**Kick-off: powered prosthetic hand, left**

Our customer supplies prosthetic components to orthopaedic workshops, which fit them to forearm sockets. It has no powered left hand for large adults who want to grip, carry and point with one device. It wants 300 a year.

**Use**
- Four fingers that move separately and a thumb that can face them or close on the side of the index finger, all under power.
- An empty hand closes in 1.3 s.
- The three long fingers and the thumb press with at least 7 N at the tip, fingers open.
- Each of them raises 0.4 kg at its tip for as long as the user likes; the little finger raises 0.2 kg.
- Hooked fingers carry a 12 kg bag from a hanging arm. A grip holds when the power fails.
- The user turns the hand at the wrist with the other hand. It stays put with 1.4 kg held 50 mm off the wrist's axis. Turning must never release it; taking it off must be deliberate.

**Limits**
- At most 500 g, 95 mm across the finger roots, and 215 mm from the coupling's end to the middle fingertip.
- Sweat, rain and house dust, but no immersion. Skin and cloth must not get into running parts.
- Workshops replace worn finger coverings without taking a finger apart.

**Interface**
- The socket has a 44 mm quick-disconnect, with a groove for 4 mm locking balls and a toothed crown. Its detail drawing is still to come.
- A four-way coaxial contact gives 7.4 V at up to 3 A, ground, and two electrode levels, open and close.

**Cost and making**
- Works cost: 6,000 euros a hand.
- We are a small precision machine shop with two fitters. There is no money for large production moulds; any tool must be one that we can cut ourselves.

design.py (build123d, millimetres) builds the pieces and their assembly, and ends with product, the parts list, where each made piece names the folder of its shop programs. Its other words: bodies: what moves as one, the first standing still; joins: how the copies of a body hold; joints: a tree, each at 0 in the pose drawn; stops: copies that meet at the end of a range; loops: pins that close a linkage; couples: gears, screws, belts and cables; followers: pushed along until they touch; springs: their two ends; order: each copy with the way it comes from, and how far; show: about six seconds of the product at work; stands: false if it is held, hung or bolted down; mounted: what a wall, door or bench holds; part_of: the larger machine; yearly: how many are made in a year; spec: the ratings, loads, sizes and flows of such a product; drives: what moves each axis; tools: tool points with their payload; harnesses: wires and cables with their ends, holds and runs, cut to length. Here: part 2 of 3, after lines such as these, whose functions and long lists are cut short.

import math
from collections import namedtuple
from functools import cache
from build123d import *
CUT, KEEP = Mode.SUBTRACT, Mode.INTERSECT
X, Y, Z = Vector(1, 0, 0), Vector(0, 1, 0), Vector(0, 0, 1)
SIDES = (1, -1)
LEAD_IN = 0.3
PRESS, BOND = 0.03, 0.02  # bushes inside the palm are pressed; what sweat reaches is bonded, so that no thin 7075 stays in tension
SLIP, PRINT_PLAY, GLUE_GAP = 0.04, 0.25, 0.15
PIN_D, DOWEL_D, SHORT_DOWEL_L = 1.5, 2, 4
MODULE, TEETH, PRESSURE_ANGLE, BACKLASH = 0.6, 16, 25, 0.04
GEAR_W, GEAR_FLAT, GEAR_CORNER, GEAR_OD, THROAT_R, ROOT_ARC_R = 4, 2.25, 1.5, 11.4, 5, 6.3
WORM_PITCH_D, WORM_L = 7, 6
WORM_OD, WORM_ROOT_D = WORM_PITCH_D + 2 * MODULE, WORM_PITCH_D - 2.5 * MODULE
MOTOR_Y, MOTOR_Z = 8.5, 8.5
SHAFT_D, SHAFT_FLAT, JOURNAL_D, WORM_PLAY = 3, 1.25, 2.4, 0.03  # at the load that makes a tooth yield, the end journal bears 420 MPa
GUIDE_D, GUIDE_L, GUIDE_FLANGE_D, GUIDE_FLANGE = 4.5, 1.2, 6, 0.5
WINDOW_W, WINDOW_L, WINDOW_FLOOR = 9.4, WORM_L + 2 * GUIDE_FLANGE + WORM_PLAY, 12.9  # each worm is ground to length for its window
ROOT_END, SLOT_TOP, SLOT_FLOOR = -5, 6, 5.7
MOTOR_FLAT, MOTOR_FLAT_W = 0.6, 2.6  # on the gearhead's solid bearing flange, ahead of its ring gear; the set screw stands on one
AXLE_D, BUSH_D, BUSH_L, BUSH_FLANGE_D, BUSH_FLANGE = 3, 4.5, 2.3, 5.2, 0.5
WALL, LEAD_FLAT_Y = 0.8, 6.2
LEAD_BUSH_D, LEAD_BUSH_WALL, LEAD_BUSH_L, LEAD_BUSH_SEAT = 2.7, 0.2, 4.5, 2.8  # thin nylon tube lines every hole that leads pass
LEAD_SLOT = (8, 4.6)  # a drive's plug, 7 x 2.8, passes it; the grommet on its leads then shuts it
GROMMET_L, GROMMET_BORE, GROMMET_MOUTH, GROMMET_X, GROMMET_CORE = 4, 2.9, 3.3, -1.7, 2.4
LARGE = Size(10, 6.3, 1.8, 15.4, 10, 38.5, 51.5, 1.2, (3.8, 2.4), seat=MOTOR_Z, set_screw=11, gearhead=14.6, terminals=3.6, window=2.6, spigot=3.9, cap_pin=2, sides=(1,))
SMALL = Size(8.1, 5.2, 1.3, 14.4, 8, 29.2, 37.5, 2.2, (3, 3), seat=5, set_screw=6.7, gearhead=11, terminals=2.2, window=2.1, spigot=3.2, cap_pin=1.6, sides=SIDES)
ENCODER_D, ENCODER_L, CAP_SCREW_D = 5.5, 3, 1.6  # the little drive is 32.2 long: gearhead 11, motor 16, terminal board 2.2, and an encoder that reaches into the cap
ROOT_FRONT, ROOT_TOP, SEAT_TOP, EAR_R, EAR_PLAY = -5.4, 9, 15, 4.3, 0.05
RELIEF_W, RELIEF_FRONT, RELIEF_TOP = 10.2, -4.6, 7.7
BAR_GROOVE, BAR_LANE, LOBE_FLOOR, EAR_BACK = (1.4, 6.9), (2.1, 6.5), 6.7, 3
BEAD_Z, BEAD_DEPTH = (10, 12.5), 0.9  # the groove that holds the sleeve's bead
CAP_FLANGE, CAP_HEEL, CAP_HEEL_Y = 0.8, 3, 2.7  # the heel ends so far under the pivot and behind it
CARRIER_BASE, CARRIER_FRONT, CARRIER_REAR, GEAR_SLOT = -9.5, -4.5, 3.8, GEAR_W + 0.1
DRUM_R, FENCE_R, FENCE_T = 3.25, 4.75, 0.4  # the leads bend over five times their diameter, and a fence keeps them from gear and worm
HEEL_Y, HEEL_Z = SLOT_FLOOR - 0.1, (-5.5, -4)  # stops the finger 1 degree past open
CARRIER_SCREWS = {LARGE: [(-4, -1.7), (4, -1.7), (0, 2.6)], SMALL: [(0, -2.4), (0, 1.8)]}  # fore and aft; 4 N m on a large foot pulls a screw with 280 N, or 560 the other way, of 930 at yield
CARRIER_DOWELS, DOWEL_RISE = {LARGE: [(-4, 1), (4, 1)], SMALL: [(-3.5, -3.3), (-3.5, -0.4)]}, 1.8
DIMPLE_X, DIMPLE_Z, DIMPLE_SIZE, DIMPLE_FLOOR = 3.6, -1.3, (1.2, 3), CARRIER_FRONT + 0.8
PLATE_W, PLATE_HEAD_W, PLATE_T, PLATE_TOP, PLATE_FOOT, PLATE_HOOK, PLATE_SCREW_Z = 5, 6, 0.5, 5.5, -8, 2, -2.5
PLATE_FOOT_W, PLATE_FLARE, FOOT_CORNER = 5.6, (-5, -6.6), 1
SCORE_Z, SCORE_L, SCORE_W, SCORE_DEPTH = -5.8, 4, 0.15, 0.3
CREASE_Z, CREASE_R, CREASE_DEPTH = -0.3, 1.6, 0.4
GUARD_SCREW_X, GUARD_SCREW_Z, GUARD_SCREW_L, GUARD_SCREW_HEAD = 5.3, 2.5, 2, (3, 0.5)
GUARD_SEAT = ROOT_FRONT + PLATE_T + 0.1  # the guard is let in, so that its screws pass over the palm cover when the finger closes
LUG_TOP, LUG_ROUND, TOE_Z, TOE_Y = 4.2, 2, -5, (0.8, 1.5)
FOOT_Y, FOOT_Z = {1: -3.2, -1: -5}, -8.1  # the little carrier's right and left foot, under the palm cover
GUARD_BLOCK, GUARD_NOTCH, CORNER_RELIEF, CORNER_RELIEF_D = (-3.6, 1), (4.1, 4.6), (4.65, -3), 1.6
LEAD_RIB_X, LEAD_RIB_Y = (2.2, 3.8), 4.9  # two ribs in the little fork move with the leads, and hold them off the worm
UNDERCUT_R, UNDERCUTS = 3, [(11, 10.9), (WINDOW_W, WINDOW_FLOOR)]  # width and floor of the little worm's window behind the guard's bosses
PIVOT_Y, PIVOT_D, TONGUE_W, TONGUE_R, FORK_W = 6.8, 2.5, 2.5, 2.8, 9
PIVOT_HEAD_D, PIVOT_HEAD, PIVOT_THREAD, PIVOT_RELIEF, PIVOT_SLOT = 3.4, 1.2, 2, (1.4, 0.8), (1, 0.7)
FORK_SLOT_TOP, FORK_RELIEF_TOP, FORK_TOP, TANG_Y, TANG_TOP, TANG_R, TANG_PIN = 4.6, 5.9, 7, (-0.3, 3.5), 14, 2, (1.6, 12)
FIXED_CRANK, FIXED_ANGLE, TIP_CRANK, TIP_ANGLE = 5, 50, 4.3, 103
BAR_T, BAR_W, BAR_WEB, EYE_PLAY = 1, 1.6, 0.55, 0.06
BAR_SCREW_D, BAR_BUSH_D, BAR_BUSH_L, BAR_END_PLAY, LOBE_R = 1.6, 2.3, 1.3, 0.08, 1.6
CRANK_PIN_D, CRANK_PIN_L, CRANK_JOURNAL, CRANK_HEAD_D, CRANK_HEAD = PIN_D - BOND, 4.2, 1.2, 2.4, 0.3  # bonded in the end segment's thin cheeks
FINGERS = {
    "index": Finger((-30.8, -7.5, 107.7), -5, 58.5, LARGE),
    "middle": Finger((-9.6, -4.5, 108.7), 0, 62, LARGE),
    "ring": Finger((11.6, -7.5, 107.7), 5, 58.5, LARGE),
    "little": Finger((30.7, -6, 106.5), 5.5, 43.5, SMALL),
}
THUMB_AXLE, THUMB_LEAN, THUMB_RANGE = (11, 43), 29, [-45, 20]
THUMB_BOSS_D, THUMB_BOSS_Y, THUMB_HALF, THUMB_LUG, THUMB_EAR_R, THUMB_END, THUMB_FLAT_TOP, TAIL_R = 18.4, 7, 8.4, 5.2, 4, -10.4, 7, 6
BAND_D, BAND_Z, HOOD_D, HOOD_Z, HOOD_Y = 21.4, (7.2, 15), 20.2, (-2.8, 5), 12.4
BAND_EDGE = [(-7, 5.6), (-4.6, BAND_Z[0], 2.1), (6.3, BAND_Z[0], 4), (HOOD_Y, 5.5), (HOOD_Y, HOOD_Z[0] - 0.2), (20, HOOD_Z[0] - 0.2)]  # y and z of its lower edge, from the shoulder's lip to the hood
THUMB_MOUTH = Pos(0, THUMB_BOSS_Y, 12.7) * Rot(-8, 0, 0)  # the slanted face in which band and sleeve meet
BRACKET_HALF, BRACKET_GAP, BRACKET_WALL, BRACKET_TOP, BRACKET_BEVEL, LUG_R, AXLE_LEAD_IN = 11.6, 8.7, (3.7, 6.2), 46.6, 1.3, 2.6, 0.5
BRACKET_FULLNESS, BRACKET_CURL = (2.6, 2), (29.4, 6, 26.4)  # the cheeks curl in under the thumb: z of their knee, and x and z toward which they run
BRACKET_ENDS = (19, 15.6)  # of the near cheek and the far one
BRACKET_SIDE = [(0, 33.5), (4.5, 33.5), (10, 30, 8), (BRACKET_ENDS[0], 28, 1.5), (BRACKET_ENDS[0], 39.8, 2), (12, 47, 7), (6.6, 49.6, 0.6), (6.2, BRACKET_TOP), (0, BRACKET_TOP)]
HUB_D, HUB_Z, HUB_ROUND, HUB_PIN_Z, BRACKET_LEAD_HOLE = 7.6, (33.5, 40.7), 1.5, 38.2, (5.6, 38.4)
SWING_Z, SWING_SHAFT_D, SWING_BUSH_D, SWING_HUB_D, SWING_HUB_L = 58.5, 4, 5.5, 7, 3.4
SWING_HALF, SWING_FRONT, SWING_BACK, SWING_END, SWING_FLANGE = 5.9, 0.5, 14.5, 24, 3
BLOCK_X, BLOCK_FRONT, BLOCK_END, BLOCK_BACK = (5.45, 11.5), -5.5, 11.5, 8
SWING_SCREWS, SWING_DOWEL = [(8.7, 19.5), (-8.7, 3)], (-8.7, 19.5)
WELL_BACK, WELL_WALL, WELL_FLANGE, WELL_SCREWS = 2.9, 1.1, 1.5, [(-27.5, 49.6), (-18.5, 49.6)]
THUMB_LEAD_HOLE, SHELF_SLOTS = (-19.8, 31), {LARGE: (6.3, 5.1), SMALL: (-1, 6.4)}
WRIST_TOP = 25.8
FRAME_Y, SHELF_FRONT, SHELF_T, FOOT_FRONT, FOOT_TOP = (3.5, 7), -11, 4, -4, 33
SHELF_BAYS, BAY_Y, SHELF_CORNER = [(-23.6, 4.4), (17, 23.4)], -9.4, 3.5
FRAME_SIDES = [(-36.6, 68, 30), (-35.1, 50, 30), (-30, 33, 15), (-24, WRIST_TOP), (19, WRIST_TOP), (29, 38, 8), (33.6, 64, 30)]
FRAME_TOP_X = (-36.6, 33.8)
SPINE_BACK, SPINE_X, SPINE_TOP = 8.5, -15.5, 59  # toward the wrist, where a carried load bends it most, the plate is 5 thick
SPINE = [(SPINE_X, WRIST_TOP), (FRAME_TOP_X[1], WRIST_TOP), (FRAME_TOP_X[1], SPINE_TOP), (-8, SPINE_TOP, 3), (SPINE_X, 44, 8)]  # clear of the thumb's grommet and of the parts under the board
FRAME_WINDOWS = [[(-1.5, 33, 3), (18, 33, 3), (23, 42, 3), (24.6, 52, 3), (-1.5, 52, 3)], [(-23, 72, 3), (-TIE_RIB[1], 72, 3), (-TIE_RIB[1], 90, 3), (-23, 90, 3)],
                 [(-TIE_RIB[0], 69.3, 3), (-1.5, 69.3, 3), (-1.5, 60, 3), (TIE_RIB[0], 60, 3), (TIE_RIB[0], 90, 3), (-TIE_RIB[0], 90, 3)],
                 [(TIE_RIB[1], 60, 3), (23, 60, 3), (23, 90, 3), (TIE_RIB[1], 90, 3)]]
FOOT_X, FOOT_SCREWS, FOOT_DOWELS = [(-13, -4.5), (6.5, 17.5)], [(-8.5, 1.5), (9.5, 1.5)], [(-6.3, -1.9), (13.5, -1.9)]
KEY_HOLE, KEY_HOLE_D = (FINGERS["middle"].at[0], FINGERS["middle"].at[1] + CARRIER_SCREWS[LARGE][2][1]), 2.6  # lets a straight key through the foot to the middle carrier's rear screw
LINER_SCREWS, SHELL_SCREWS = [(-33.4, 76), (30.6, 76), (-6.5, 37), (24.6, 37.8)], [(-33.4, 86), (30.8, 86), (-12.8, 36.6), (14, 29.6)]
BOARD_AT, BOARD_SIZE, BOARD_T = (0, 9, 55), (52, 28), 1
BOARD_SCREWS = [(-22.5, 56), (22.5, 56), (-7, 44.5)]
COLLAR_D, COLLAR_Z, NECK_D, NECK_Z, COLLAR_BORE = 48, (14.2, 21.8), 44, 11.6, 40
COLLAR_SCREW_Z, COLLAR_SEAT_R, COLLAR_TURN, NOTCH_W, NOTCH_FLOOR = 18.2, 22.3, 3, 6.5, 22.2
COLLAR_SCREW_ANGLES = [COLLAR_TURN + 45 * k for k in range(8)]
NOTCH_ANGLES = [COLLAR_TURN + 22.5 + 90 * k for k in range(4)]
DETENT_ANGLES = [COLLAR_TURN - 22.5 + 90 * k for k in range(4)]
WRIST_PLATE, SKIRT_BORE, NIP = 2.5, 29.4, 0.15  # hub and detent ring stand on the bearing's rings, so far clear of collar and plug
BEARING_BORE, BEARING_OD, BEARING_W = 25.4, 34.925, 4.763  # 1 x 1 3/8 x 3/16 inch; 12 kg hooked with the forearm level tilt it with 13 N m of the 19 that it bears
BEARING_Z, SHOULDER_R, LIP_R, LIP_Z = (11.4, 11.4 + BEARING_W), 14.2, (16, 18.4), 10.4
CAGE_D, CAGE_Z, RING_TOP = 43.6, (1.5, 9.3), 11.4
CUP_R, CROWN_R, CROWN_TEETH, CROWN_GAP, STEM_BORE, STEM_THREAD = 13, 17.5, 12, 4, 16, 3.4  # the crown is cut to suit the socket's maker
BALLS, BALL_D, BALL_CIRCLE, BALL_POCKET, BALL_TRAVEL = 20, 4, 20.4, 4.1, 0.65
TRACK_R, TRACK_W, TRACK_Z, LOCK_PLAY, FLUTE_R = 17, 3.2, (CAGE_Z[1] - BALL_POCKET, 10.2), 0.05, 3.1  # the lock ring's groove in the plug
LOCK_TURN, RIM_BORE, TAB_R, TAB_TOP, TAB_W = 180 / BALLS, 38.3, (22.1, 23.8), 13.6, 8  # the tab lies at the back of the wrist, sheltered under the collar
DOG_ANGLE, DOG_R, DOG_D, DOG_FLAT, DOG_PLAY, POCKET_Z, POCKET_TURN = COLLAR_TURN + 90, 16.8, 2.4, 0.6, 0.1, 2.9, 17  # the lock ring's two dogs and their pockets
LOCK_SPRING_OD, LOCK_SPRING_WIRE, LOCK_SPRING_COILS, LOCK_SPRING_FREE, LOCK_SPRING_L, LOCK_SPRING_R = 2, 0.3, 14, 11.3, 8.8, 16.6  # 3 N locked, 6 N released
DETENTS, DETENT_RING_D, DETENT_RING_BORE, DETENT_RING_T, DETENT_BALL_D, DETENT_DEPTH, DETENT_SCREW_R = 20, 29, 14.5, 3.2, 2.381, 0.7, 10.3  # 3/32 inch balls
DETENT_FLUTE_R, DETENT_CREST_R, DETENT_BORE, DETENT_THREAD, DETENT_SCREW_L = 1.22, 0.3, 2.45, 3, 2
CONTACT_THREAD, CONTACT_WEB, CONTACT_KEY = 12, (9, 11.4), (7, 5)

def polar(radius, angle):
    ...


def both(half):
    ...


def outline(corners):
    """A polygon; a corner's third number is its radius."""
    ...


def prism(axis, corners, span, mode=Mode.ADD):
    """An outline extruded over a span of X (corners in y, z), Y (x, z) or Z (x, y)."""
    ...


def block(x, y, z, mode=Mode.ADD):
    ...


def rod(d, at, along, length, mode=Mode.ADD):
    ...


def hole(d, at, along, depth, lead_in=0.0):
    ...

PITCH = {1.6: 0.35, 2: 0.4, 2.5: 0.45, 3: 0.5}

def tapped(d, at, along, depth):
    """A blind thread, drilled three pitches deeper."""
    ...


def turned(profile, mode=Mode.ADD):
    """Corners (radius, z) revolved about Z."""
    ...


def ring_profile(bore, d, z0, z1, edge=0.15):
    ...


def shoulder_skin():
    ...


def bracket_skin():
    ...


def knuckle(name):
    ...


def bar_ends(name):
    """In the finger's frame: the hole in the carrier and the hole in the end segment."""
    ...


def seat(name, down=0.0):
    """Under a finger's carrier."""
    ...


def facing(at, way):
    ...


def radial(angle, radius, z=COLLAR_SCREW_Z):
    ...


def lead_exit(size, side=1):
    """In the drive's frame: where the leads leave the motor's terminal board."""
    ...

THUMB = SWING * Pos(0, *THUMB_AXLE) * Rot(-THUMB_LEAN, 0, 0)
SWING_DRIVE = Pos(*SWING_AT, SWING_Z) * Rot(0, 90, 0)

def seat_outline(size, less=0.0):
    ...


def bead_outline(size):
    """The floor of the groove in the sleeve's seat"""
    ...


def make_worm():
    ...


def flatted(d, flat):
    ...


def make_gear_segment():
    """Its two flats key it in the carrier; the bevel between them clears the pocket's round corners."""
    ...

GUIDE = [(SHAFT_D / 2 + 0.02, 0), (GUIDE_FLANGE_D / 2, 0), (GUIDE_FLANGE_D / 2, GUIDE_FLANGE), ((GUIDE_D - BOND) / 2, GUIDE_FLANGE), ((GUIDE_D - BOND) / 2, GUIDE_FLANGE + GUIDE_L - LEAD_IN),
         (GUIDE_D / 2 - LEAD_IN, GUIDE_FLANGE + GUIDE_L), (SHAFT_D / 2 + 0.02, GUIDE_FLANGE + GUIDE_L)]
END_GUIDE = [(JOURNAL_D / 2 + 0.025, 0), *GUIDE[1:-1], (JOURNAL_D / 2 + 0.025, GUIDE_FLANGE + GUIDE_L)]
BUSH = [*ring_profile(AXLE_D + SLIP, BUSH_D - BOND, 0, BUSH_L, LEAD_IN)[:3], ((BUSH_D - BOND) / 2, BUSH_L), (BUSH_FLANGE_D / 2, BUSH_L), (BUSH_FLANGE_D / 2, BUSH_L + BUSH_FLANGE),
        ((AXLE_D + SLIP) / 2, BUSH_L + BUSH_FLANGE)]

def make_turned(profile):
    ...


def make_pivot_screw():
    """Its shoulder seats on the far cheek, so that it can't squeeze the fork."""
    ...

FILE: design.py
# ---- Housings

def tube_outline(size, grow=0.0):
    """The motor's tube and the keel on its palm side."""
    radius, keel = size.motor_d / 2 + WALL + grow, Vector(1 + grow, size.keel - grow - MOTOR_Y)
    x, y = polar(radius, math.degrees(math.atan2(keel.Y, keel.X) + math.acos(radius / keel.length)))
    with BuildSketch() as sketch:
        with BuildLine():
            Polyline((-x, MOTOR_Y + y), (-keel.X, MOTOR_Y + keel.Y), (keel.X, MOTOR_Y + keel.Y), (x, MOTOR_Y + y))
            ThreePointArc((x, MOTOR_Y + y), (0, MOTOR_Y + radius), (-x, MOTOR_Y + y))
        make_face()
    return sketch.sketch


def window_corners(width, radius):
    return [(sx * width / 2, sz * WINDOW_L / 2, radius) for sx, sz in ((-1, -1), (1, -1), (1, 1), (-1, 1))]


def drive_seats(size, top, face):
    """The motor's bore, the set screw's hole from a face, the worm's window and the seats of its guides."""
    hole(size.motor_d, (0, MOTOR_Y, top), -Z, top - size.seat, LEAD_IN)
    hole(GUIDE_D, (0, MOTOR_Y, size.seat), -Z, size.seat - THUMB_END)
    if size is SMALL:
        for width, floor in UNDERCUTS:
            prism(Y, window_corners(width, UNDERCUT_R), (LEAD_RIB_Y, floor), CUT)
        prism(Y, window_corners(2 * UNDERCUT_R + 0.3, 1.55), (LEAD_RIB_Y, WINDOW_FLOOR), CUT)
    else:
        prism(Y, window_corners(WINDOW_W, 1.55), (MOTOR_Y - WORM_OD / 2 - 0.4, WINDOW_FLOOR), CUT)
    hole(2.5, (0, min(face, MOTOR_Y), size.set_screw), Y, abs(MOTOR_Y - face))


def bush_seats(cheek, half):
    """Counterbored from outside for the bushes' flanges."""
    for side in SIDES:
        hole(BUSH_D, (side * half, 0, 0), -X * side, half)
        hole(BUSH_FLANGE_D + 0.1, (side * half, 0, 0), -X * side, half - cheek - EAR_PLAY - BUSH_L)


def lead_window(size, side):
    """Spans of x and z. It is open to the tube's mouth, so that the motor slides in with its leads standing out."""
    at = lead_exit(size, side)
    return (at.X - size.window / 2, at.X + size.window / 2), (at.Z - 3.4, size.top + 1)


def lead_way(size):
    """The slot over the motor's terminals, and the tunnel to the knuckle."""
    for side in size.sides:
        (left, right), (low, high) = lead_window(size, side)
        prism(Y, [(left, low, 1.04), (right, low, 1.04), (right, high), (left, high)], (0, LEAD_FLAT_Y), CUT)
        hole(LEAD_BUSH_SEAT, (side * size.lane[0], size.lane[1], THUMB_END), Z, SEAT_TOP - THUMB_END)


def root_outline(size):
    half = size.half
    return [(3 - half, ROOT_FRONT), (half - 3, ROOT_FRONT), (half, ROOT_FRONT + 2, 1.5), (half, size.back, half - 1.5), (-half, size.back, half - 1.5), (-half, ROOT_FRONT + 2, 1.5)] if size is LARGE else [
        (-half, GUARD_SEAT, 1.2), (half, GUARD_SEAT, 1.2), (half, size.back, half - 2), (-half, size.back, half - 2)]


def groove_floor(size):
    """Of the grooves in which the spring bars slant inward, past the leads' tunnel"""
    return size.lane[0] + LEAD_BUSH_SEAT / 2 + 0.55


def make_finger_housing(size):
    slot, groove = size.cheek + EAR_PLAY, groove_floor(size)
    front = [(ROOT_FRONT, SLOT_TOP), (-3.6, -EAR_R, 3.6)] if size is LARGE else [(GUARD_SEAT, ROOT_TOP), (GUARD_SEAT, -EAR_R + 0.3, 3.4)]
    ear_end = front[-1][1]
    with BuildPart() as part:
        prism(Z, root_outline(size), (ROOT_END, ROOT_TOP))
        prism(X, [(ROOT_FRONT, ROOT_TOP), *front, (4, ear_end), (4, ROOT_END), (size.back, ROOT_END, 3), (size.back, ROOT_TOP)], both(size.half), KEEP)
        prism(Z, seat_outline(size), (ROOT_TOP, SEAT_TOP))
        extrude(Pos(0, 0, BEAD_Z[0]) * (outline(root_outline(size)) - outline(bead_outline(size))), BEAD_Z[1] - BEAD_Z[0], dir=Z, mode=CUT)
        extrude(Pos(0, 0, SEAT_TOP) * tube_outline(size), size.top - SEAT_TOP)
        if size is LARGE:
            block(both(slot), (ROOT_FRONT, SLOT_FLOOR), (ROOT_END, SLOT_TOP), CUT)
            prism(Z, [(-RELIEF_W / 2, RELIEF_FRONT, 1.55), (RELIEF_W / 2, RELIEF_FRONT, 1.55), (RELIEF_W / 2, SLOT_FLOOR, 1.55), (-RELIEF_W / 2, SLOT_FLOOR, 1.55)], (SLOT_TOP, RELIEF_TOP), CUT)
        else:
            block(both(slot), (GUARD_BLOCK[0], SLOT_FLOOR), (ROOT_END, SLOT_TOP), CUT)
            block(both(slot), (ROOT_FRONT, 0), (ROOT_END, GUARD_BLOCK[1]), CUT)
            block(both(GUARD_NOTCH[0]), (ROOT_FRONT, 0), (ROOT_END, GUARD_NOTCH[1]), CUT)
        for side in SIDES:
            block((side * (slot - 2.7), side * slot), (0, LOBE_FLOOR), (ROOT_END, SLOT_TOP), CUT)
            prism(X, [(-2, ear_end - 2), (-2, ear_end), (EAR_BACK, -2.1, 2.9), (EAR_BACK, 1.25, 2.6), (BAR_GROOVE[0], 2.8, 1.6), (BAR_GROOVE[0], SEAT_TOP), (BAR_GROOVE[1], SEAT_TOP),
                      (BAR_GROOVE[1], ear_end - 2)], sorted((side * groove, side * size.half)), CUT)
            if size is SMALL:
                block([side * x for x in LEAD_RIB_X], (LEAD_RIB_Y, LOBE_FLOOR), (ROOT_END, SLOT_TOP))
                hole(CORNER_RELIEF_D, (side * CORNER_RELIEF[0], CORNER_RELIEF[1], ROOT_END), Z, GUARD_SCREW_Z - ROOT_END)
                hole(1.6, (side * GUARD_SCREW_X, ROOT_FRONT, GUARD_SCREW_Z), Y, 2.6)
                hole(1.6 - PITCH[1.6], (side * GUARD_SCREW_X, ROOT_FRONT, GUARD_SCREW_Z), Y, 3.2)
        bush_seats(size.cheek, size.half)
        drive_seats(size, size.top, RELIEF_FRONT if size is LARGE else size.back)
        lead_way(size)
        if size is LARGE:
            hole(PIN_D, (0, 0, size.top - size.cap_pin), Y, 20)
        else:
            hole(CAP_SCREW_D, (0, 0, size.top - size.cap_pin), Y, MOTOR_Y)
    return part.part


def make_thumb_housing():
    back = THUMB_BOSS_Y + THUMB_BOSS_D / 2
    boss = make_turned([(0, THUMB_END), (THUMB_BOSS_D / 2, THUMB_END, TAIL_R), (THUMB_BOSS_D / 2, SEAT_TOP), (0, SEAT_TOP)])
    with BuildPart() as part:
        add(Pos(0, THUMB_BOSS_Y, 0) * boss)
        prism(Z, [(-THUMB_HALF, -THUMB_EAR_R, 1.2), (THUMB_HALF, -THUMB_EAR_R, 1.2), (THUMB_HALF, THUMB_BOSS_Y), (-THUMB_HALF, THUMB_BOSS_Y)], (-THUMB_EAR_R - 1, BAND_Z[0]))
        prism(X, [(-THUMB_EAR_R, SEAT_TOP), (-THUMB_EAR_R, -THUMB_EAR_R, THUMB_EAR_R), (4.7, -THUMB_EAR_R, 2.1), (14.8, THUMB_END), (back + 0.2, THUMB_END), (back + 0.2, SEAT_TOP)], both(12), KEEP)
        for side in SIDES:
            block((side * THUMB_HALF, side * 12), both(back), (THUMB_END, THUMB_FLAT_TOP), CUT)
        extrude(Pos(0, 0, SEAT_TOP) * tube_outline(LARGE), LARGE.top - SEAT_TOP)
        block(both(THUMB_LUG + EAR_PLAY), (-THUMB_EAR_R, SLOT_FLOOR), (THUMB_END, SLOT_TOP), CUT)
        bush_seats(THUMB_LUG, THUMB_HALF)
        drive_seats(LARGE, LARGE.top, back - THUMB_BOSS_D)
        lead_way(LARGE)
        hole(PIN_D, (0, 0, LARGE.top - LARGE.cap_pin), Y, 20)
    return part.part


def make_swing_housing():
    """Its lower ear is the block above the thumb's pivot."""
    ear = SWING_BUSH_D / 2 + 1.5
    with BuildPart() as part:
        block(both(SWING_HALF), (SWING_FRONT, SWING_BACK), (ROOT_END, SWING_END))
        prism(X, [(-ear, -ear, ear), (SWING_FRONT, -ear), (SWING_FRONT, BLOCK_END), (-ear, 3, 2)], (-SWING_HALF, -GEAR_SLOT / 2))
        prism(X, [(BLOCK_FRONT, ROOT_END, 5), (BLOCK_BACK, ROOT_END), (BLOCK_BACK, BLOCK_END), (BLOCK_FRONT, BLOCK_END, 1.2)], BLOCK_X)
        prism(Y, [(-BLOCK_X[1], -0.5, 3), (0, -0.5), (0, 15.5), (BLOCK_X[1], 15.5, 3), (BLOCK_X[1], SWING_END, 3), (-BLOCK_X[1], SWING_END, 3)], (SWING_BACK - SWING_FLANGE, SWING_BACK))
        block((-GEAR_SLOT / 2, BLOCK_X[0]), (BLOCK_FRONT, SLOT_FLOOR), (ROOT_END, SLOT_TOP + 0.5), CUT)
        drive_seats(LARGE, SWING_END, SWING_FRONT)
        prism(Y, window_corners(WINDOW_W, 1.55), (MOTOR_Y, SWING_BACK), CUT)  # the frame closes the worm's window
        hole(SWING_BUSH_D, (BLOCK_X[1], 0, 0), -X, 10, LEAD_IN)
        hole(SWING_BUSH_D, (-SWING_HALF, 0, 0), X, 10, LEAD_IN)
        for x, z in SWING_SCREWS:
            hole(2.7, (x, SWING_BACK, z), -Y, SWING_FLANGE)
        hole(DOWEL_D + SLIP, (SWING_DOWEL[0], SWING_BACK, SWING_DOWEL[1]), -Y, SWING_FLANGE)
    return part.part


def make_thumb_band():
    """A ring under the sleeve, with a hood over the worm; toward the pivot it widens into a shoulder over the housing's ears."""
    mouth = [tuple((THUMB_MOUTH * Pos(0, y, 0)).position)[1:] for y in (14, -14)]
    with BuildPart() as ring:
        turned([(0, HOOD_Z[0]), (HOOD_D / 2, HOOD_Z[0]), (HOOD_D / 2, HOOD_Z[1]), (BAND_D / 2, HOOD_Z[1]), (BAND_D / 2, BAND_Z[1]), (0, BAND_Z[1])])
    with BuildPart() as part:
        add(Pos(0, THUMB_BOSS_Y, 0) * ring.part)
        add(shoulder_skin())
        prism(X, BAND_EDGE + mouth, both(BAND_D), KEEP)
        hole(THUMB_BOSS_D + SLIP, (0, THUMB_BOSS_Y, BAND_Z[1]), -Z, BAND_Z[1] - HOOD_Z[0])
    return part.part


def cheek_edge(side):
    """The slanted upper edge of a cheek, drawn on past both its ends."""
    low, knee, high = (Vector(side * BRACKET_HALF, *corner[:2]) for corner in BRACKET_SIDE[4:7])
    with BuildLine() as line:
        FilletPolyline(low + (low - knee) * 0.3, knee, high + (high - knee) * 0.3, radius=BRACKET_SIDE[5][2])
    return line.wire()


def make_thumb_bracket():
    """A rounded shell on the swing shaft's hub, open toward the back of the thumb."""
    r, z = THUMB_AXLE
    knee, lip, bottom = BRACKET_CURL
    hub = [(HUB_D / 2, HUB_Z[0], HUB_ROUND), (HUB_D / 2, HUB_Z[1])]
    with BuildPart() as pocket:
        prism(Z, [(-BRACKET_GAP, BRACKET_WALL[1], 1.55), (BRACKET_GAP, BRACKET_WALL[1], 1.55), (BRACKET_GAP, 25), (-BRACKET_GAP, 25)], (20, 55))
        prism(Y, [(-lip, bottom), (lip, bottom), (BRACKET_GAP, knee, 4), (BRACKET_GAP, 55), (-BRACKET_GAP, 55), (-BRACKET_GAP, knee, 4)], (0, 25), KEEP)
    with BuildPart() as part:
        add(bracket_skin())
        prism(X, BRACKET_SIDE, both(BRACKET_HALF + 1), KEEP)
        for side in SIDES:
            edge = cheek_edge(side)
            sweep(Plane(edge @ 0, x_dir=X, z_dir=edge % 0) * outline([(side, 1), (side, -1 - BRACKET_BEVEL), (-side * (1 + BRACKET_BEVEL), 1)]), edge, mode=CUT)
        block((0, BRACKET_HALF + 1), (BRACKET_ENDS[1], 25), (20, 55), CUT)
        add(pocket.part, mode=CUT)
        prism(X, [(BRACKET_WALL[1], z - LUG_R), (r + LUG_R, z - LUG_R, LUG_R), (r + LUG_R, BRACKET_TOP, 1), (BRACKET_WALL[1], BRACKET_TOP)], both(THUMB_LUG))
        block(both(GEAR_SLOT / 2), (r - GEAR_FLAT - 0.02, 25), (20, z + GEAR_FLAT + 0.02), CUT)
        turned([(0, HUB_Z[0]), *hub, (0, HUB_Z[1])])
        prism(Y, [*hub, *((-x, *rest) for x, *rest in hub[::-1])], (0, BRACKET_WALL[0] + 0.5))
        hole(SWING_SHAFT_D, (0, 0, HUB_Z[1]), -Z, 10, LEAD_IN)
        hole(PIN_D, (-HUB_D, 0, HUB_PIN_Z), X, 2 * HUB_D)
        hole(LEAD_BUSH_SEAT, (BRACKET_LEAD_HOLE[0], BRACKET_WALL[1], BRACKET_LEAD_HOLE[1]), -Y, BRACKET_WALL[1])
        for side in SIDES:
            hole(AXLE_D, (side * BRACKET_HALF, r, z), -X * side, BRACKET_HALF, AXLE_LEAD_IN)
    return part.part


# ---- Knuckles

FENCE = [(-1.5, 2), (0, -2), (DRUM_R - 0.5, -3.6), (FENCE_R, -1, 1.5), (FENCE_R, FENCE_R, FENCE_R), (-0.7, FENCE_R, 0.8)]

def make_carrier(size):
    """Holds the gear segment between two drums, over which the leads bend behind a fence; the spring bars hang on its two lobes."""
    by, bz = polar(FIXED_CRANK, FIXED_ANGLE)
    if size is LARGE:
        fronts = dict.fromkeys(SIDES, [(CARRIER_FRONT + 0.3, DRUM_R, 3.2), (CARRIER_FRONT + 0.3, CARRIER_BASE)])
        middle = [(CARRIER_FRONT, DRUM_R), (CARRIER_FRONT, CARRIER_BASE), (HEEL_Y, CARRIER_BASE)]
    else:
        toe = [(TOE_Y[1], -DRUM_R, 0.8), (TOE_Y[1], TOE_Z + 0.3, 0.8), (TOE_Y[0], TOE_Z), (TOE_Y[0], FOOT_Z)]
        fronts = {side: [(-1.4, DRUM_R, 1.8), (-3.4, -0.9, 2), (-2.2, -DRUM_R, 1.5), *toe, (y, FOOT_Z), (y, CARRIER_BASE)] for side, y in FOOT_Y.items()}
        middle = [(0, LUG_TOP), (-EAR_R, LUG_TOP, LUG_ROUND), (-EAR_R, CARRIER_BASE), (CARRIER_REAR, CARRIER_BASE), (HEEL_Y, HEEL_Z[0])]
    with BuildPart() as part:
        prism(X, [*middle, (HEEL_Y, HEEL_Z[1]), (CARRIER_REAR, HEEL_Z[1]), (CARRIER_REAR, DRUM_R)], both(GEAR_SLOT / 2))
        block(both(GEAR_SLOT / 2), (-GEAR_FLAT - 0.02, 10), (-GEAR_FLAT - 0.02, 10), CUT)
        for side in SIDES:
            prism(X, [*fronts[side], (DRUM_R, CARRIER_BASE), (DRUM_R, DRUM_R, DRUM_R)], sorted((side * GEAR_SLOT / 2, side * size.cheek)))
            prism(X, [(0, 0), (DRUM_R, -2), (by + LOBE_R, bz - 0.6, 1.5), (by + LOBE_R, bz + LOBE_R, LOBE_R), (by - 0.7, bz + LOBE_R, 1.5), (0, DRUM_R)],
                  sorted((side * (size.cheek - size.lobe), side * size.cheek)))
            if side in size.sides:
                prism(X, FENCE, sorted((side * GEAR_SLOT / 2, side * (GEAR_SLOT / 2 + FENCE_T))))
            hole(AXLE_D, (side * size.cheek, 0, 0), -X * side, size.cheek, LEAD_IN)
            hole(BAR_SCREW_D, (side * size.cheek, by, bz), -X * side, size.lobe)
        for x, y in CARRIER_SCREWS[size]:
            tapped(2, (x, y, CARRIER_BASE), Z, 4.7)
        for x, y in CARRIER_DOWELS[size]:
            hole(DOWEL_D + BOND, (x, y, CARRIER_BASE), Z, DOWEL_RISE + 0.4)
            hole(DOWEL_D - 0.2, (x, y, CARRIER_BASE), Z, DOWEL_RISE + 1)
        if size is LARGE:
            prism(Y, [(-size.cheek, CARRIER_BASE, FOOT_CORNER), (size.cheek, CARRIER_BASE, FOOT_CORNER), (size.cheek, 10), (-size.cheek, 10)], both(10), KEEP)
            with BuildSketch(Plane.XZ.offset(-DIMPLE_FLOOR)):
                with Locations(*[(side * DIMPLE_X, DIMPLE_Z) for side in SIDES]):
                    SlotOverall(*DIMPLE_SIZE[::-1], rotation=90)
            extrude(amount=1, mode=CUT)
            tapped(1.6, (0, CARRIER_FRONT, PLATE_SCREW_Z), Y, 2.6)
            prism(Y, [(sx * (PLATE_FOOT_W / 2 + 0.5), PLATE_FOOT + 0.55 + sz * 0.6, 0.55) for sx, sz in ((-1, -1), (1, -1), (1, 1), (-1, 1))], (CARRIER_FRONT, CARRIER_FRONT + PLATE_HOOK - 0.3), CUT)
        else:
            hole(2 * CREASE_R, (-GEAR_SLOT, CREASE_DEPTH - EAR_R - CREASE_R, CREASE_Z), X, 2 * GEAR_SLOT)  # sets the round lug off from its post
    return part.part


PLATE_HEAD, PLATE_HOLE_D = 0.9, 1.8


def plate_outline(end):
    """A wide head, a waist and a flared foot."""
    half = [(PLATE_FOOT_W / 2, end), (PLATE_FOOT_W / 2, PLATE_FLARE[1]), (PLATE_W / 2, PLATE_FLARE[0]), (PLATE_W / 2, PLATE_TOP - PLATE_HEAD),
            (PLATE_HEAD_W / 2, PLATE_TOP - PLATE_HEAD), (PLATE_HEAD_W / 2, PLATE_TOP)]
    return half + [(-x, z) for x, z in half[::-1]]


def make_link_plate():
    """Guards the gear's teeth; its folded foot hooks into the carrier."""
    outside = CARRIER_FRONT - PLATE_T
    with BuildPart() as part:
        prism(X, [(outside, PLATE_TOP), (outside, PLATE_FOOT, 2 * PLATE_T), (outside + PLATE_HOOK, PLATE_FOOT), (outside + PLATE_HOOK, PLATE_FOOT + PLATE_T), (CARRIER_FRONT, PLATE_FOOT + PLATE_T, PLATE_T),
                  (CARRIER_FRONT, PLATE_TOP)], both(PLATE_HEAD_W / 2))
        prism(Y, plate_outline(PLATE_FOOT), both(10), KEEP)
        hole(PLATE_HOLE_D, (0, outside, PLATE_SCREW_Z), Y, PLATE_T)
        block(both(SCORE_L / 2), (outside, outside + SCORE_DEPTH), (SCORE_Z - SCORE_W / 2, SCORE_Z + SCORE_W / 2), CUT)
    return part.part


GUARD_PLATE = [(-7, -0.5, 1), (-2.4, -0.5, 0.3), (-2.4, 4.5, 0.3), (2.4, 4.5, 0.3), (2.4, -0.5, 0.3), (7, -0.5, 1), (7, 4.2, 1), (5, 8.8, 0.5), (-5, 8.8, 0.5), (-7, 4.2, 1)]


def make_guard_plate():
    """Closes the little knuckle on both sides of its lug."""
    with BuildPart() as part:
        prism(Z, GUARD_PLATE, (0, PLATE_T))
        for side in SIDES:
            hole(PLATE_HOLE_D, (side * GUARD_SCREW_X, GUARD_SCREW_Z, 0), Z, PLATE_T)
    return part.part


# ---- Outer joints

def cap_profile(name):
    size = FINGERS[name].size
    spigot, flange, top = (size.motor_d - SLIP) / 2, size.motor_d / 2 + WALL, FINGERS[name].length - size.top + TONGUE_R
    pocket = ENCODER_D / 2 + 0.1
    end = [(0, -size.spigot)] if size is LARGE else [(0, 0), (pocket, 0), (pocket, -size.spigot)]
    return [*end, (spigot - LEAD_IN, -size.spigot), (spigot, LEAD_IN - size.spigot), (spigot, 0), (flange, 0), (flange, top), (0, top)]


def make_cap(name):
    """Closes the motor's tube and carries the outer joint; its heel backs the sleeve."""
    size = FINGERS[name].size
    y, z = PIVOT_Y - MOTOR_Y, FINGERS[name].length - size.top
    with BuildPart() as part:
        turned(cap_profile(name))
        prism(X, [(-10, CAP_FLANGE), (y + CAP_HEEL_Y, CAP_FLANGE), (y + CAP_HEEL_Y, z - CAP_HEEL), (10, z - CAP_HEEL), (10, 20), (-10, 20)], both(10), CUT)
        prism(X, [(y - TONGUE_R, 0.4), (y + TONGUE_R, 0.4), (y + TONGUE_R, z + TONGUE_R, TONGUE_R - 0.05), (y - TONGUE_R, z + TONGUE_R, TONGUE_R - 0.05)], both(TONGUE_W / 2))
        hole(PIVOT_D + SLIP, (-TONGUE_W, y, z), X, 2 * TONGUE_W)
        if size is LARGE:
            hole(PIN_D, (0, -10, -size.cap_pin), Y, 20)
        else:
            hole(CAP_SCREW_D, (0, -10, -size.cap_pin), Y, 10)
    return part.part


def make_end_segment():
    slot = TONGUE_W / 2 + EAR_PLAY
    with BuildPart() as part:
        prism(X, [(-2.6, -2.6, 2.5), (2.4, -2.6, 2.5), (TANG_Y[1], FORK_SLOT_TOP), (TANG_Y[1], TANG_TOP, TANG_R), (TANG_Y[0], TANG_TOP, 0.8), (TANG_Y[0], FORK_RELIEF_TOP), (-2.4, 5.3, 1.2)], both(FORK_W / 2))
        prism(X, [(-5, -5), (5, -5), (5, FORK_SLOT_TOP), (0.3, FORK_SLOT_TOP), (0.3, FORK_RELIEF_TOP), (-5, FORK_RELIEF_TOP)], both(slot), CUT)
        for side in SIDES:
            block((side * TONGUE_W / 2, side * FORK_W), both(5), (FORK_TOP, TANG_TOP), CUT)
        hole(PIVOT_THREAD, (-FORK_W / 2, 0, 0), X, FORK_W / 2)
        hole(PIVOT_D + SLIP, (FORK_W / 2, 0, 0), -X, FORK_W / 2)
        hole(PIVOT_HEAD_D + 0.1, (FORK_W / 2, 0, 0), -X, PIVOT_HEAD + 0.1)
        for side in SIDES:
            hole(PIN_D, (side * FORK_W / 2, *polar(TIP_CRANK, TIP_ANGLE)), -X * side, FORK_W / 2)
        hole(PIN_D, (-FORK_W, *TANG_PIN), X, 2 * FORK_W)
    return part.part


def bar_line(name, side=1):
    """In the finger's frame: where a spring bar lies on the carrier's bush and on the crank pin."""
    return [end + X * side * (head - BAR_END_PLAY - BAR_T / 2) for end, head in zip(bar_ends(name), (FINGERS[name].size.cheek + BAR_BUSH_L, FORK_W / 2 + CRANK_JOURNAL))]


def bar_eyes(name):
    """Place along the bar and bore of its two eyes."""
    start, end = bar_line(name)
    return (0, BAR_BUSH_D + EYE_PLAY), ((end - start).length, PIN_D + EYE_PLAY)


def make_spring_bar(name):
    """Hard strip, with a reamed eye for the carrier's bush and another for the crank pin."""
    eyes = bar_eyes(name)
    with BuildPart() as part:
        with BuildSketch() as sketch:
            Rectangle(eyes[1][0], BAR_W, align=(Align.MIN, Align.CENTER))
            for x, d in eyes:
                with Locations((x, 0)):
                    Circle(d / 2 + BAR_WEB)
            fillet([v for v in sketch.vertices() if math.isclose(abs(v.Y), BAR_W / 2, abs_tol=0.01)], 1.5)
        extrude(amount=BAR_T)
        for x, d in eyes:
            hole(d, (x, 0, 0), Z, BAR_T)
    return part.part


# ---- Palm frame and board

def shelf_line(down):
    """Corners (x, z) of the facets under the carriers, from the little finger to the index."""
    def on(name, x):
        at = seat(name, down).position
        return x, at.Z - (x - at.X) * math.tan(math.radians(FINGERS[name].splay))

    def meets(name):
        at, level = seat(name, down).position, seat("middle", down).position.Z
        return at.X + (at.Z - level) / math.tan(math.radians(FINGERS[name].splay)), level

    return [on("little", FRAME_TOP_X[1]), on("little", 23), on("ring", 19), meets("ring"), meets("index"), on("index", FRAME_TOP_X[0])]


LEAD_SLOTS = {**{name: Pos((seat(name, SHELF_T / 2) * Pos(*SHELF_SLOTS[finger.size], 0)).position) * Rot(0, 0, 180 * (finger.size is SMALL)) for name, finger in FINGERS.items()},
              "thumb": Pos(THUMB_LEAD_HOLE[0], FRAME_Y[0] + GROMMET_L / 2 - 0.1, THUMB_LEAD_HOLE[1]) * Rot(90, 0, 0)}


def make_grommet():
    """Threaded onto the leads before their plug; they slide in its polished bore, which is belled to both ends."""
    with BuildPart() as part:
        with BuildSketch():
            RectangleRounded(*(size - 2 * GLUE_GAP for size in LEAD_SLOT), 1.55)
        extrude(amount=GROMMET_L / 2, both=True)
        with BuildSketch(Plane.XZ):
            with BuildLine():
                low, high = ((GROMMET_X + GROMMET_MOUTH / 2, z) for z in both(GROMMET_L / 2))
                ThreePointArc(low, (GROMMET_X + GROMMET_BORE / 2, 0), high)
                Polyline(high, (GROMMET_X, high[1]), (GROMMET_X, low[1]), low)
            make_face()
        revolve(axis=Axis((GROMMET_X, 0, 0), Z), mode=CUT)
        hole(GROMMET_CORE, (-GROMMET_X, 0, 0), -Z, GROMMET_L / 2)
    return part.part


def make_lead_tube(length):
    with BuildPart() as part:
        rod(LEAD_BUSH_D, (0, 0, 0), Z, length)
        hole(LEAD_BUSH_D - 2 * LEAD_BUSH_WALL, (0, 0, 0), Z, length)
    return part.part


def on_frame(local):
    """x and z of a place on the swing housing's flange."""
    at = (SWING_DRIVE * Pos(local[0], 0, local[1])).position
    return at.X, at.Z


def shelf():
    with BuildPart() as part:
        prism(Y, shelf_line(0) + shelf_line(SHELF_T)[::-1], (SHELF_FRONT, FRAME_Y[0]))
        prism(Z, [*((x, SHELF_FRONT, SHELF_CORNER) for x in FRAME_TOP_X), *((x, FRAME_Y[0]) for x in FRAME_TOP_X[::-1])], (85, 105), KEEP)
    return part.part


def make_frame():
    """The carriers stand on its shelf metal to metal, each on two dowels."""
    with BuildPart() as spine:
        prism(Y, SPINE, (FRAME_Y[1], SPINE_BACK))
        prism(Y, FRAME_SIDES + shelf_line(0), (FRAME_Y[1], SPINE_BACK), KEEP)
    with BuildPart() as part:
        add(shelf())
        prism(Y, FRAME_SIDES + shelf_line(0), FRAME_Y)
        add(spine.part)
        for left, right in SHELF_BAYS:
            prism(Z, [(left, SHELF_FRONT - 1), (right, SHELF_FRONT - 1), (right, BAY_Y, 1.55), (left, BAY_Y, 1.55)], (85, 105), CUT)
        for span in FOOT_X:
            block(span, (FOOT_FRONT, FRAME_Y[0]), (WRIST_TOP, FOOT_TOP))
        for window in FRAME_WINDOWS:
            prism(Y, window, (FRAME_Y[0], SPINE_BACK), CUT)
        for place in LEAD_SLOTS.values():
            with BuildSketch(Plane(place)):
                RectangleRounded(*LEAD_SLOT, 1.55)
            extrude(amount=GROMMET_L / 2 + 1, both=True, mode=CUT)
        for name, finger in FINGERS.items():
            for d, places in ((2.2, CARRIER_SCREWS), (DOWEL_D, CARRIER_DOWELS)):
                with Locations(*[seat(name) * Pos(x, y, 0) for x, y in places[finger.size]]):
                    Cylinder(d / 2, 2 * (SHELF_T + 1), mode=CUT)
        for x, z in BOARD_SCREWS:
            rod(4.6, (x, FRAME_Y[1], z), Y, BOARD_AT[1] - FRAME_Y[1])
        for d, places in ((2, BOARD_SCREWS + SHELL_SCREWS + WELL_SCREWS), (DOWEL_D, [on_frame(SWING_DOWEL)]), (2.4, LINER_SCREWS), (2.5, map(on_frame, SWING_SCREWS))):
            for x, z in places:
                if z < FOOT_TOP:
                    tapped(d, (x, SPINE_BACK, z), -Y, 4.4)
                else:
                    hole(d, (x, FRAME_Y[0], z), Y, 10)
        for x, y in FOOT_SCREWS:
            tapped(3, (x, y, WRIST_TOP), Z, FOOT_TOP - WRIST_TOP)
        for x, y in FOOT_DOWELS:
            hole(DOWEL_D, (x, y, WRIST_TOP), Z, FOOT_TOP - WRIST_TOP)
        hole(KEY_HOLE_D, (*KEY_HOLE, WRIST_TOP), Z, FOOT_TOP - WRIST_TOP)
    return part.part


def make_board():
    with BuildPart() as part:
        with BuildSketch():
            RectangleRounded(*BOARD_SIZE, 1)
            with Locations(*[(x - BOARD_AT[0], BOARD_AT[2] - z) for x, z in BOARD_SCREWS]):
                Circle(1.1, mode=CUT)
        extrude(amount=BOARD_T)
    return part.part


# ---- Wrist

SEAT_R, SKIRT_R, STEM_TOP = (BEARING_OD + BOND) / 2, (COLLAR_BORE - SLIP) / 2, BEARING_Z[1] - NIP
JOURNAL_R, RACE_R = TRACK_R - TRACK_W / 2, BALL_CIRCLE - (BALL_D + SLIP) / 2
COLLAR = [(LIP_R[0], LIP_Z), (LIP_R[1], LIP_Z), (LIP_R[1], NECK_Z), (CAGE_D / 2, NECK_Z), (CAGE_D / 2, COLLAR_Z[0]), *ring_profile(0, COLLAR_D, *COLLAR_Z, LEAD_IN)[1:5],
          (COLLAR_BORE / 2 + LEAD_IN, COLLAR_Z[1]), (COLLAR_BORE / 2, COLLAR_Z[1] - LEAD_IN), (COLLAR_BORE / 2, BEARING_Z[1] - 0.2), (SEAT_R + LEAD_IN, BEARING_Z[1] - 0.2),
          (SEAT_R, BEARING_Z[1] - 0.5), (SEAT_R, BEARING_Z[0]), (LIP_R[0], BEARING_Z[0])]
WRIST_HUB = [(0, WRIST_TOP - WRIST_PLATE), (SKIRT_BORE / 2, WRIST_TOP - WRIST_PLATE), (SKIRT_BORE / 2, BEARING_Z[1]), (SKIRT_R - LEAD_IN, BEARING_Z[1]), (SKIRT_R, BEARING_Z[1] + LEAD_IN),
             (SKIRT_R, COLLAR_Z[1] + NIP), (NECK_D / 2, COLLAR_Z[1] + NIP), (NECK_D / 2, WRIST_TOP - LEAD_IN), (NECK_D / 2 - LEAD_IN, WRIST_TOP), (0, WRIST_TOP)]
WRIST_PLUG = [(CUP_R, 0), (CROWN_R - LEAD_IN, 0), (CROWN_R, LEAD_IN), (CROWN_R, CAGE_Z[0]), (CAGE_D / 2 - 0.6, CAGE_Z[0]), (CAGE_D / 2, CAGE_Z[0] + 0.6), (CAGE_D / 2, CAGE_Z[1]),
              (JOURNAL_R, CAGE_Z[1]), (JOURNAL_R, TRACK_Z[1] - LEAD_IN), (JOURNAL_R - LEAD_IN, TRACK_Z[1]), (SHOULDER_R, TRACK_Z[1]), (SHOULDER_R, BEARING_Z[0]), (BEARING_BORE / 2, BEARING_Z[0]),
              (BEARING_BORE / 2, STEM_TOP - LEAD_IN), (BEARING_BORE / 2 - LEAD_IN, STEM_TOP), (STEM_BORE / 2, STEM_TOP), (STEM_BORE / 2, CONTACT_WEB[1]),
              (CONTACT_THREAD / 2, CONTACT_WEB[1]), (CONTACT_THREAD / 2, CONTACT_WEB[0]), (CUP_R, CONTACT_WEB[0])]
LOCK_RING = [(JOURNAL_R + 2 * LOCK_PLAY, POCKET_Z + 0.2), (RACE_R - LEAD_IN, POCKET_Z + 0.2), (RACE_R - LEAD_IN, TRACK_Z[0] + LOCK_PLAY), (RACE_R, TRACK_Z[0] + LOCK_PLAY + 0.6),
             (RACE_R, CAGE_Z[1] + LOCK_PLAY), *ring_profile(2 * TAB_R[0], 2 * TAB_R[1], CAGE_Z[1] + LOCK_PLAY, TAB_TOP, LEAD_IN)[1:], (TAB_R[0], RING_TOP + 0.25),
             (TAB_R[0] - 0.25, RING_TOP), (RIM_BORE / 2, RING_TOP), (RIM_BORE / 2, TRACK_Z[1]), (JOURNAL_R + 2 * LOCK_PLAY, TRACK_Z[1])]
BALL_ANGLES = [COLLAR_TURN + 360 * k / BALLS for k in range(BALLS)]
FLUTE_PLACES = [polar(RACE_R - BALL_TRAVEL + FLUTE_R, angle - LOCK_TURN) for angle in BALL_ANGLES]
DETENT_PLACES = [polar(DETENT_RING_D / 2 - DETENT_DEPTH + DETENT_FLUTE_R, DETENT_ANGLES[0] + 360 * k / DETENTS) for k in range(DETENTS)]
DETENT_SCREWS = [polar(DETENT_SCREW_R, 30 + 60 * k) for k in range(6)]
POCKET, DOG_AT = Rot(0, 0, DOG_ANGLE + POCKET_TURN) * Pos(0, 0, POCKET_Z), polar(DOG_R, -POCKET_TURN)  # in this frame the lock's spring lies along Y
LOCK_SPRING = POCKET * facing((LOCK_SPRING_R, DOG_AT[1] + DOG_FLAT, LOCK_SPRING_OD / 2 + 0.1), Y)


def make_collar():
    with BuildPart() as part:
        turned(COLLAR)
        with Locations(*[radial(angle, COLLAR_D / 2) for angle in COLLAR_SCREW_ANGLES]):
            CounterBoreHole(0.9, 1.6, COLLAR_D / 2 - COLLAR_SEAT_R, 5)
        with Locations(*[radial(angle, COLLAR_SEAT_R) for angle in COLLAR_SCREW_ANGLES]):
            CounterSinkHole(0.9, 1.6, 1, counter_sink_angle=140)  # the seat keeps the drill's cone
        with Locations(*[radial(angle, COLLAR_D / 2) for angle in DETENT_ANGLES]):
            Hole(DETENT_THREAD / 2, 5)
        with Locations(*[Rot(0, 0, angle) * Pos(NOTCH_FLOOR, 0, COLLAR_Z[0]) for angle in NOTCH_ANGLES]):
            Box(5, NOTCH_W, 10, align=(Align.MIN, Align.CENTER, Align.MIN), mode=CUT)
    return part.part


def make_wrist_hub():
    with BuildPart() as part:
        turned(WRIST_HUB)
        with Locations(*[radial(angle, SKIRT_R) for angle in COLLAR_SCREW_ANGLES]):
            Hole(0.8, 6)
        with Locations(*[radial(angle, SKIRT_R) for angle in DETENT_ANGLES]):
            Hole(DETENT_BORE / 2, 6)
        with BuildSketch(Plane.XY.offset(WRIST_TOP)):
            SlotOverall(CONTACT_KEY[0] + 0.1, CONTACT_KEY[1] + 0.1)
            with Locations(*FOOT_SCREWS):
                Circle(1.6)
            with Locations(*FOOT_DOWELS):
                Circle((DOWEL_D + SLIP) / 2)
        extrude(amount=-WRIST_PLATE, mode=CUT)
    return part.part


def make_wrist_plug():
    """Crown, ball cage and bearing stem in one piece. The pockets break through the wall, so that the balls stand out between ribs."""
    play = math.degrees(DOG_PLAY / DOG_R)
    stop_arc = CenterArc((0, 0), DOG_R, 180 - POCKET_TURN + play, LOCK_TURN - 2 * play)
    with BuildSketch() as track:
        Circle(JOURNAL_R + TRACK_W)
        Circle(JOURNAL_R, mode=CUT)
    with BuildSketch() as pocket:
        Circle(JOURNAL_R + TRACK_W - LOCK_PLAY)
        Circle(JOURNAL_R + LOCK_PLAY, mode=CUT)
        with Locations((TRACK_R, DOG_AT[1] + DOG_FLAT + LOCK_SPRING_L)):
            Rectangle(TRACK_R, DOG_D + LOCK_SPRING_L, align=(Align.CENTER, Align.MAX), mode=KEEP)
        fillet(pocket.vertices(), 1.05)
        SlotArc(stop_arc, DOG_D + 2 * DOG_PLAY)
    with BuildPart() as part:
        turned(WRIST_PLUG)
        extrude(Pos(0, 0, TRACK_Z[0]) * track.sketch, BALL_POCKET, mode=CUT)
        extrude(POCKET * pocket.sketch, TRACK_Z[0] - POCKET_Z, dir=Z, mode=CUT)
        with BuildSketch(Plane.XY.offset(TRACK_Z[0])):
            with PolarLocations(BALL_CIRCLE - 1, BALLS, COLLAR_TURN):
                SlotCenterToCenter(2, BALL_POCKET)
        extrude(amount=BALL_POCKET, mode=CUT)
        with PolarLocations((CUP_R + CROWN_R) / 2, CROWN_TEETH):
            Box(CROWN_R - CUP_R + 2, CROWN_GAP, 2 * CAGE_Z[0], mode=CUT)
        for x, y in DETENT_SCREWS:
            tapped(2, (x, y, STEM_TOP), -Z, STEM_THREAD)
    return part.part


def make_lock_ring():
    """Covers the balls and backs them with its lands. A tab stands out at the back, and underneath one dog meets the spring and the other the stops."""
    with BuildSketch() as waste:
        Circle(CAGE_D / 2)
        add(Pos(DOG_AT) * Rot(0, 0, 90) * flatted(DOG_D, DOG_FLAT), mode=CUT)
        with Locations(-Vector(DOG_AT)):
            Circle(DOG_D / 2, mode=CUT)
    with BuildSketch() as rim:
        Circle(CAGE_D / 2)
        Rectangle(TAB_W, CAGE_D, align=(Align.CENTER, Align.MIN))
        fillet(rim.vertices().filter_by_position(Axis.Y, TRACK_R, TAB_R[1]), 1.55)
    with BuildPart() as part:
        turned(LOCK_RING)
        extrude(rim.sketch, TAB_TOP, mode=KEEP)
        for side in SIDES:
            block((side * TAB_W / 2, side * TAB_W), (0, CAGE_D), (RING_TOP, TAB_TOP), CUT)
        extrude(POCKET * waste.sketch, TRACK_Z[0] + LOCK_PLAY - POCKET_Z, dir=Z, mode=CUT)
        with Locations(*[(x, y, CAGE_Z[1] + LOCK_PLAY) for x, y in FLUTE_PLACES]):
            Cylinder(FLUTE_R, CAGE_Z[1], align=(Align.CENTER, Align.CENTER, Align.MAX), mode=CUT)
    return part.part


def make_detent_ring():
    """Also clamps the bearing's inner ring"""
    with BuildPart() as part:
        with BuildSketch() as sketch:
            Circle(DETENT_RING_D / 2)
            with Locations(*DETENT_PLACES):
                Circle(DETENT_FLUTE_R, mode=CUT)
            fillet([v for v in sketch.vertices() if math.isclose(math.hypot(v.X, v.Y), DETENT_RING_D / 2, abs_tol=0.001)], DETENT_CREST_R)
            Circle(DETENT_RING_BORE / 2, mode=CUT)
        extrude(amount=DETENT_RING_T)
        with Locations(*[(x, y, DETENT_RING_T) for x, y in DETENT_SCREWS]):
            CounterSinkHole(1.1, 2.24, counter_sink_angle=90)
    return part.part


# ---- Bought parts

def make_gearmotor(size):
    """Gearhead, motor and encoder in one can, from its front face along Z."""
    r, gearhead, flats = size.motor_d / 2 - 0.01, size.gearhead, size.set_screw - size.seat
    with BuildPart() as part:
        turned([(0, 3), (SHAFT_D / 2 + 0.02, 3), (SHAFT_D / 2 + 0.02, 0), (r - 0.2, 0), (r, 0.2), (r, gearhead), (r - 0.2, gearhead + 0.2), (r, gearhead + 0.4), (r, size.motor_l), (0, size.motor_l)])
        with Locations((0, 0, flats)), PolarLocations(size.motor_d / 2, 4):
            Box(2 * MOTOR_FLAT, size.motor_d, MOTOR_FLAT_W, mode=CUT)
        for side in size.sides:
            block((side, side * r), (-r, LEAD_FLAT_Y - MOTOR_Y), (size.motor_l - size.terminals, size.motor_l), CUT)
        if size is SMALL:
            rod(ENCODER_D, (0, 0, size.motor_l), Z, ENCODER_L)
    return part.part


def make_motor_shaft(size):
    """The motor creeps round while it is put in, until the flat finds the worm's."""
    with BuildPart() as part:
        turned(ring_profile(0, SHAFT_D, 0.3 - WORM_L / 2, size.seat + 2.95, 0.2))
        block((SHAFT_FLAT, SHAFT_D), both(SHAFT_D), (ROOT_END, WORM_L / 2 + 0.3), CUT)
        turned(ring_profile(0, JOURNAL_D, ROOT_END + 0.1, 0, 0.2))
    return part.part


def hex_socket(across, top, depth):
    corners = [polar(across / math.sqrt(3), 60 * k) for k in range(6)]
    prism(Z, corners, (top - depth, top), CUT)


def shank(d, length, top=0.0):
    return [(0, -length), (0.38 * d, -length), (d / 2, 0.12 * d - length), (d / 2, top)]


def make_cap_screw(d, length):
    head, key = {1.6: (3, 1.5), 2: (3.8, 1.5), 2.5: (4.5, 2), 3: (5.5, 2.5)}[d]
    with BuildPart() as part:
        turned([*shank(d, length), (head / 2, 0), (head / 2, 0.9 * d), (head / 2 - 0.07 * d, d), (0, d)])
        hex_socket(key, d, 0.55 * d)
    return part.part


def make_pan_screw(d, length, head, high, pointed=False, lobes=4):
    with BuildPart() as part:
        stem = [(0, -length), (0.2, -length), (d / 2, 0.8 * d - length), (d / 2, 0)] if pointed else shank(d, length)
        turned([*stem, (head / 2, 0), (head / 2, high, 0.55 * high), (0, high)])
        prism(Z, [polar(head * (0.26, 0.03 * lobes)[k % 2], 180 * k / lobes) for k in range(2 * lobes)], (min(0.45 * high, high - 0.5), high), CUT)
    return part.part


def make_countersunk_screw(d, length):
    with BuildPart() as part:
        turned([*shank(d, length, -0.62 * d), (1.12 * d, 0), (0, 0)])
        hex_socket(1.3, 0, 0.9)
    return part.part


def make_set_screw(d, length):
    with BuildPart() as part:
        turned([*shank(d, length), (0, 0)])
        hex_socket({1.6: 0.7, 2.5: 1.3, 3: 1.5}[d], 0, 1.2)
    return part.part


def make_pin(d, length, bore=0.0):
    return make_turned(ring_profile(bore, d, 0, length, d / 10))


def make_ball(d):
    with BuildPart() as part:
        Sphere(d / 2)
    return part.part


BEARING_INNER = [(BEARING_BORE / 2, 0.4), (BEARING_BORE / 2 + 0.4, 0), (14.5, 0), (14.5, 0.3), (15.05, 0.3)]
BEARING_OUTER = [(15.1, 0.3), (15.7, 0.3), (15.7, 0), (BEARING_OD / 2 - 0.4, 0), (BEARING_OD / 2, 0.4)]


def make_bearing_ring(half):
    return make_turned(half + [(r, BEARING_W - z) for r, z in half[::-1]])


CONTACT_TOP = 19.5
CONTACT_STATOR = [(0, 8), (1, 8), (1, 6), (2, 6), (2, 4), (3, 4), (3, 2), (4, 2), (4, 0.5), (6, 0.5), (6, CONTACT_WEB[0] - 1.5), (7.5, CONTACT_WEB[0] - 1.5), (7.5, CONTACT_WEB[0]),
                  (CONTACT_THREAD / 2, CONTACT_WEB[0]), (CONTACT_THREAD / 2, CONTACT_WEB[1] + 1), (5, CONTACT_WEB[1] + 1), (5, CONTACT_TOP), (2.52, CONTACT_TOP), (2.52, 13), (0, 13)]  # takes the socket's four-way coaxial plug


def make_contact_rotor():
    with BuildPart() as part:
        turned([(0, 13.05), (2.5, 13.05), (2.5, CONTACT_TOP + 0.05), (4.5, CONTACT_TOP + 0.05), (4.5, WRIST_TOP - WRIST_PLATE), (0, WRIST_TOP - WRIST_PLATE)])
        with BuildSketch(Plane.XY.offset(WRIST_TOP)):
            SlotOverall(*CONTACT_KEY)
        extrude(amount=-WRIST_PLATE)
    return part.part


# ---- The product

DRIVES = {**{name: knuckle(name) for name in FINGERS}, "thumb": THUMB, "swing": SWING_DRIVE}
LARGE_FINGERS = [name for name in FINGERS if FINGERS[name].size is LARGE]
SIZES = dict.fromkeys(DRIVES, LARGE) | {"little": SMALL}
MOTORS = {name: place * Pos(0, MOTOR_Y, SIZES[name].seat) * Rot(0, 0, 90 * (name == "swing")) for name, place in DRIVES.items()}
WORMS = {name: place * Pos(0, MOTOR_Y, 0) * Rot(0, 0, -90 + TEETH * (90 - THUMB_LEAN) * (name == "thumb")) for name, place in DRIVES.items()}


def spring_bars(name):
    lines = [bar_line(name, side) for side in SIDES]
    return [knuckle(name) * Plane(start, x_dir=end - start, z_dir=(end - start).cross(X).cross(end - start)).location * Pos(0, 0, -BAR_T / 2) for start, end in lines]


def bar_seats(name):
    """On the outside of the carrier's two lobes."""
    return [knuckle(name) * facing(bar_ends(name)[0] + X * side * FINGERS[name].size.cheek, X * side) for side in SIDES]


if __name__ == "__main__":
    housing, carrier, link_plate, cap, bar = make_finger_housing(LARGE), make_carrier(LARGE), make_link_plate(), make_cap("index"), make_spring_bar("index")
    middle_bar, little_bar, end_segment, pivot_screw = make_spring_bar("middle"), make_spring_bar("little"), make_end_segment(), make_pivot_screw()

    worm, segment, guide, end_guide, bush = make_worm(), make_gear_segment(), make_turned(GUIDE), make_turned(END_GUIDE), make_turned(BUSH)
    gearmotor, motor_shaft, ball, detent_ball = make_gearmotor(LARGE), make_motor_shaft(LARGE), make_ball(BALL_D), make_ball(DETENT_BALL_D)
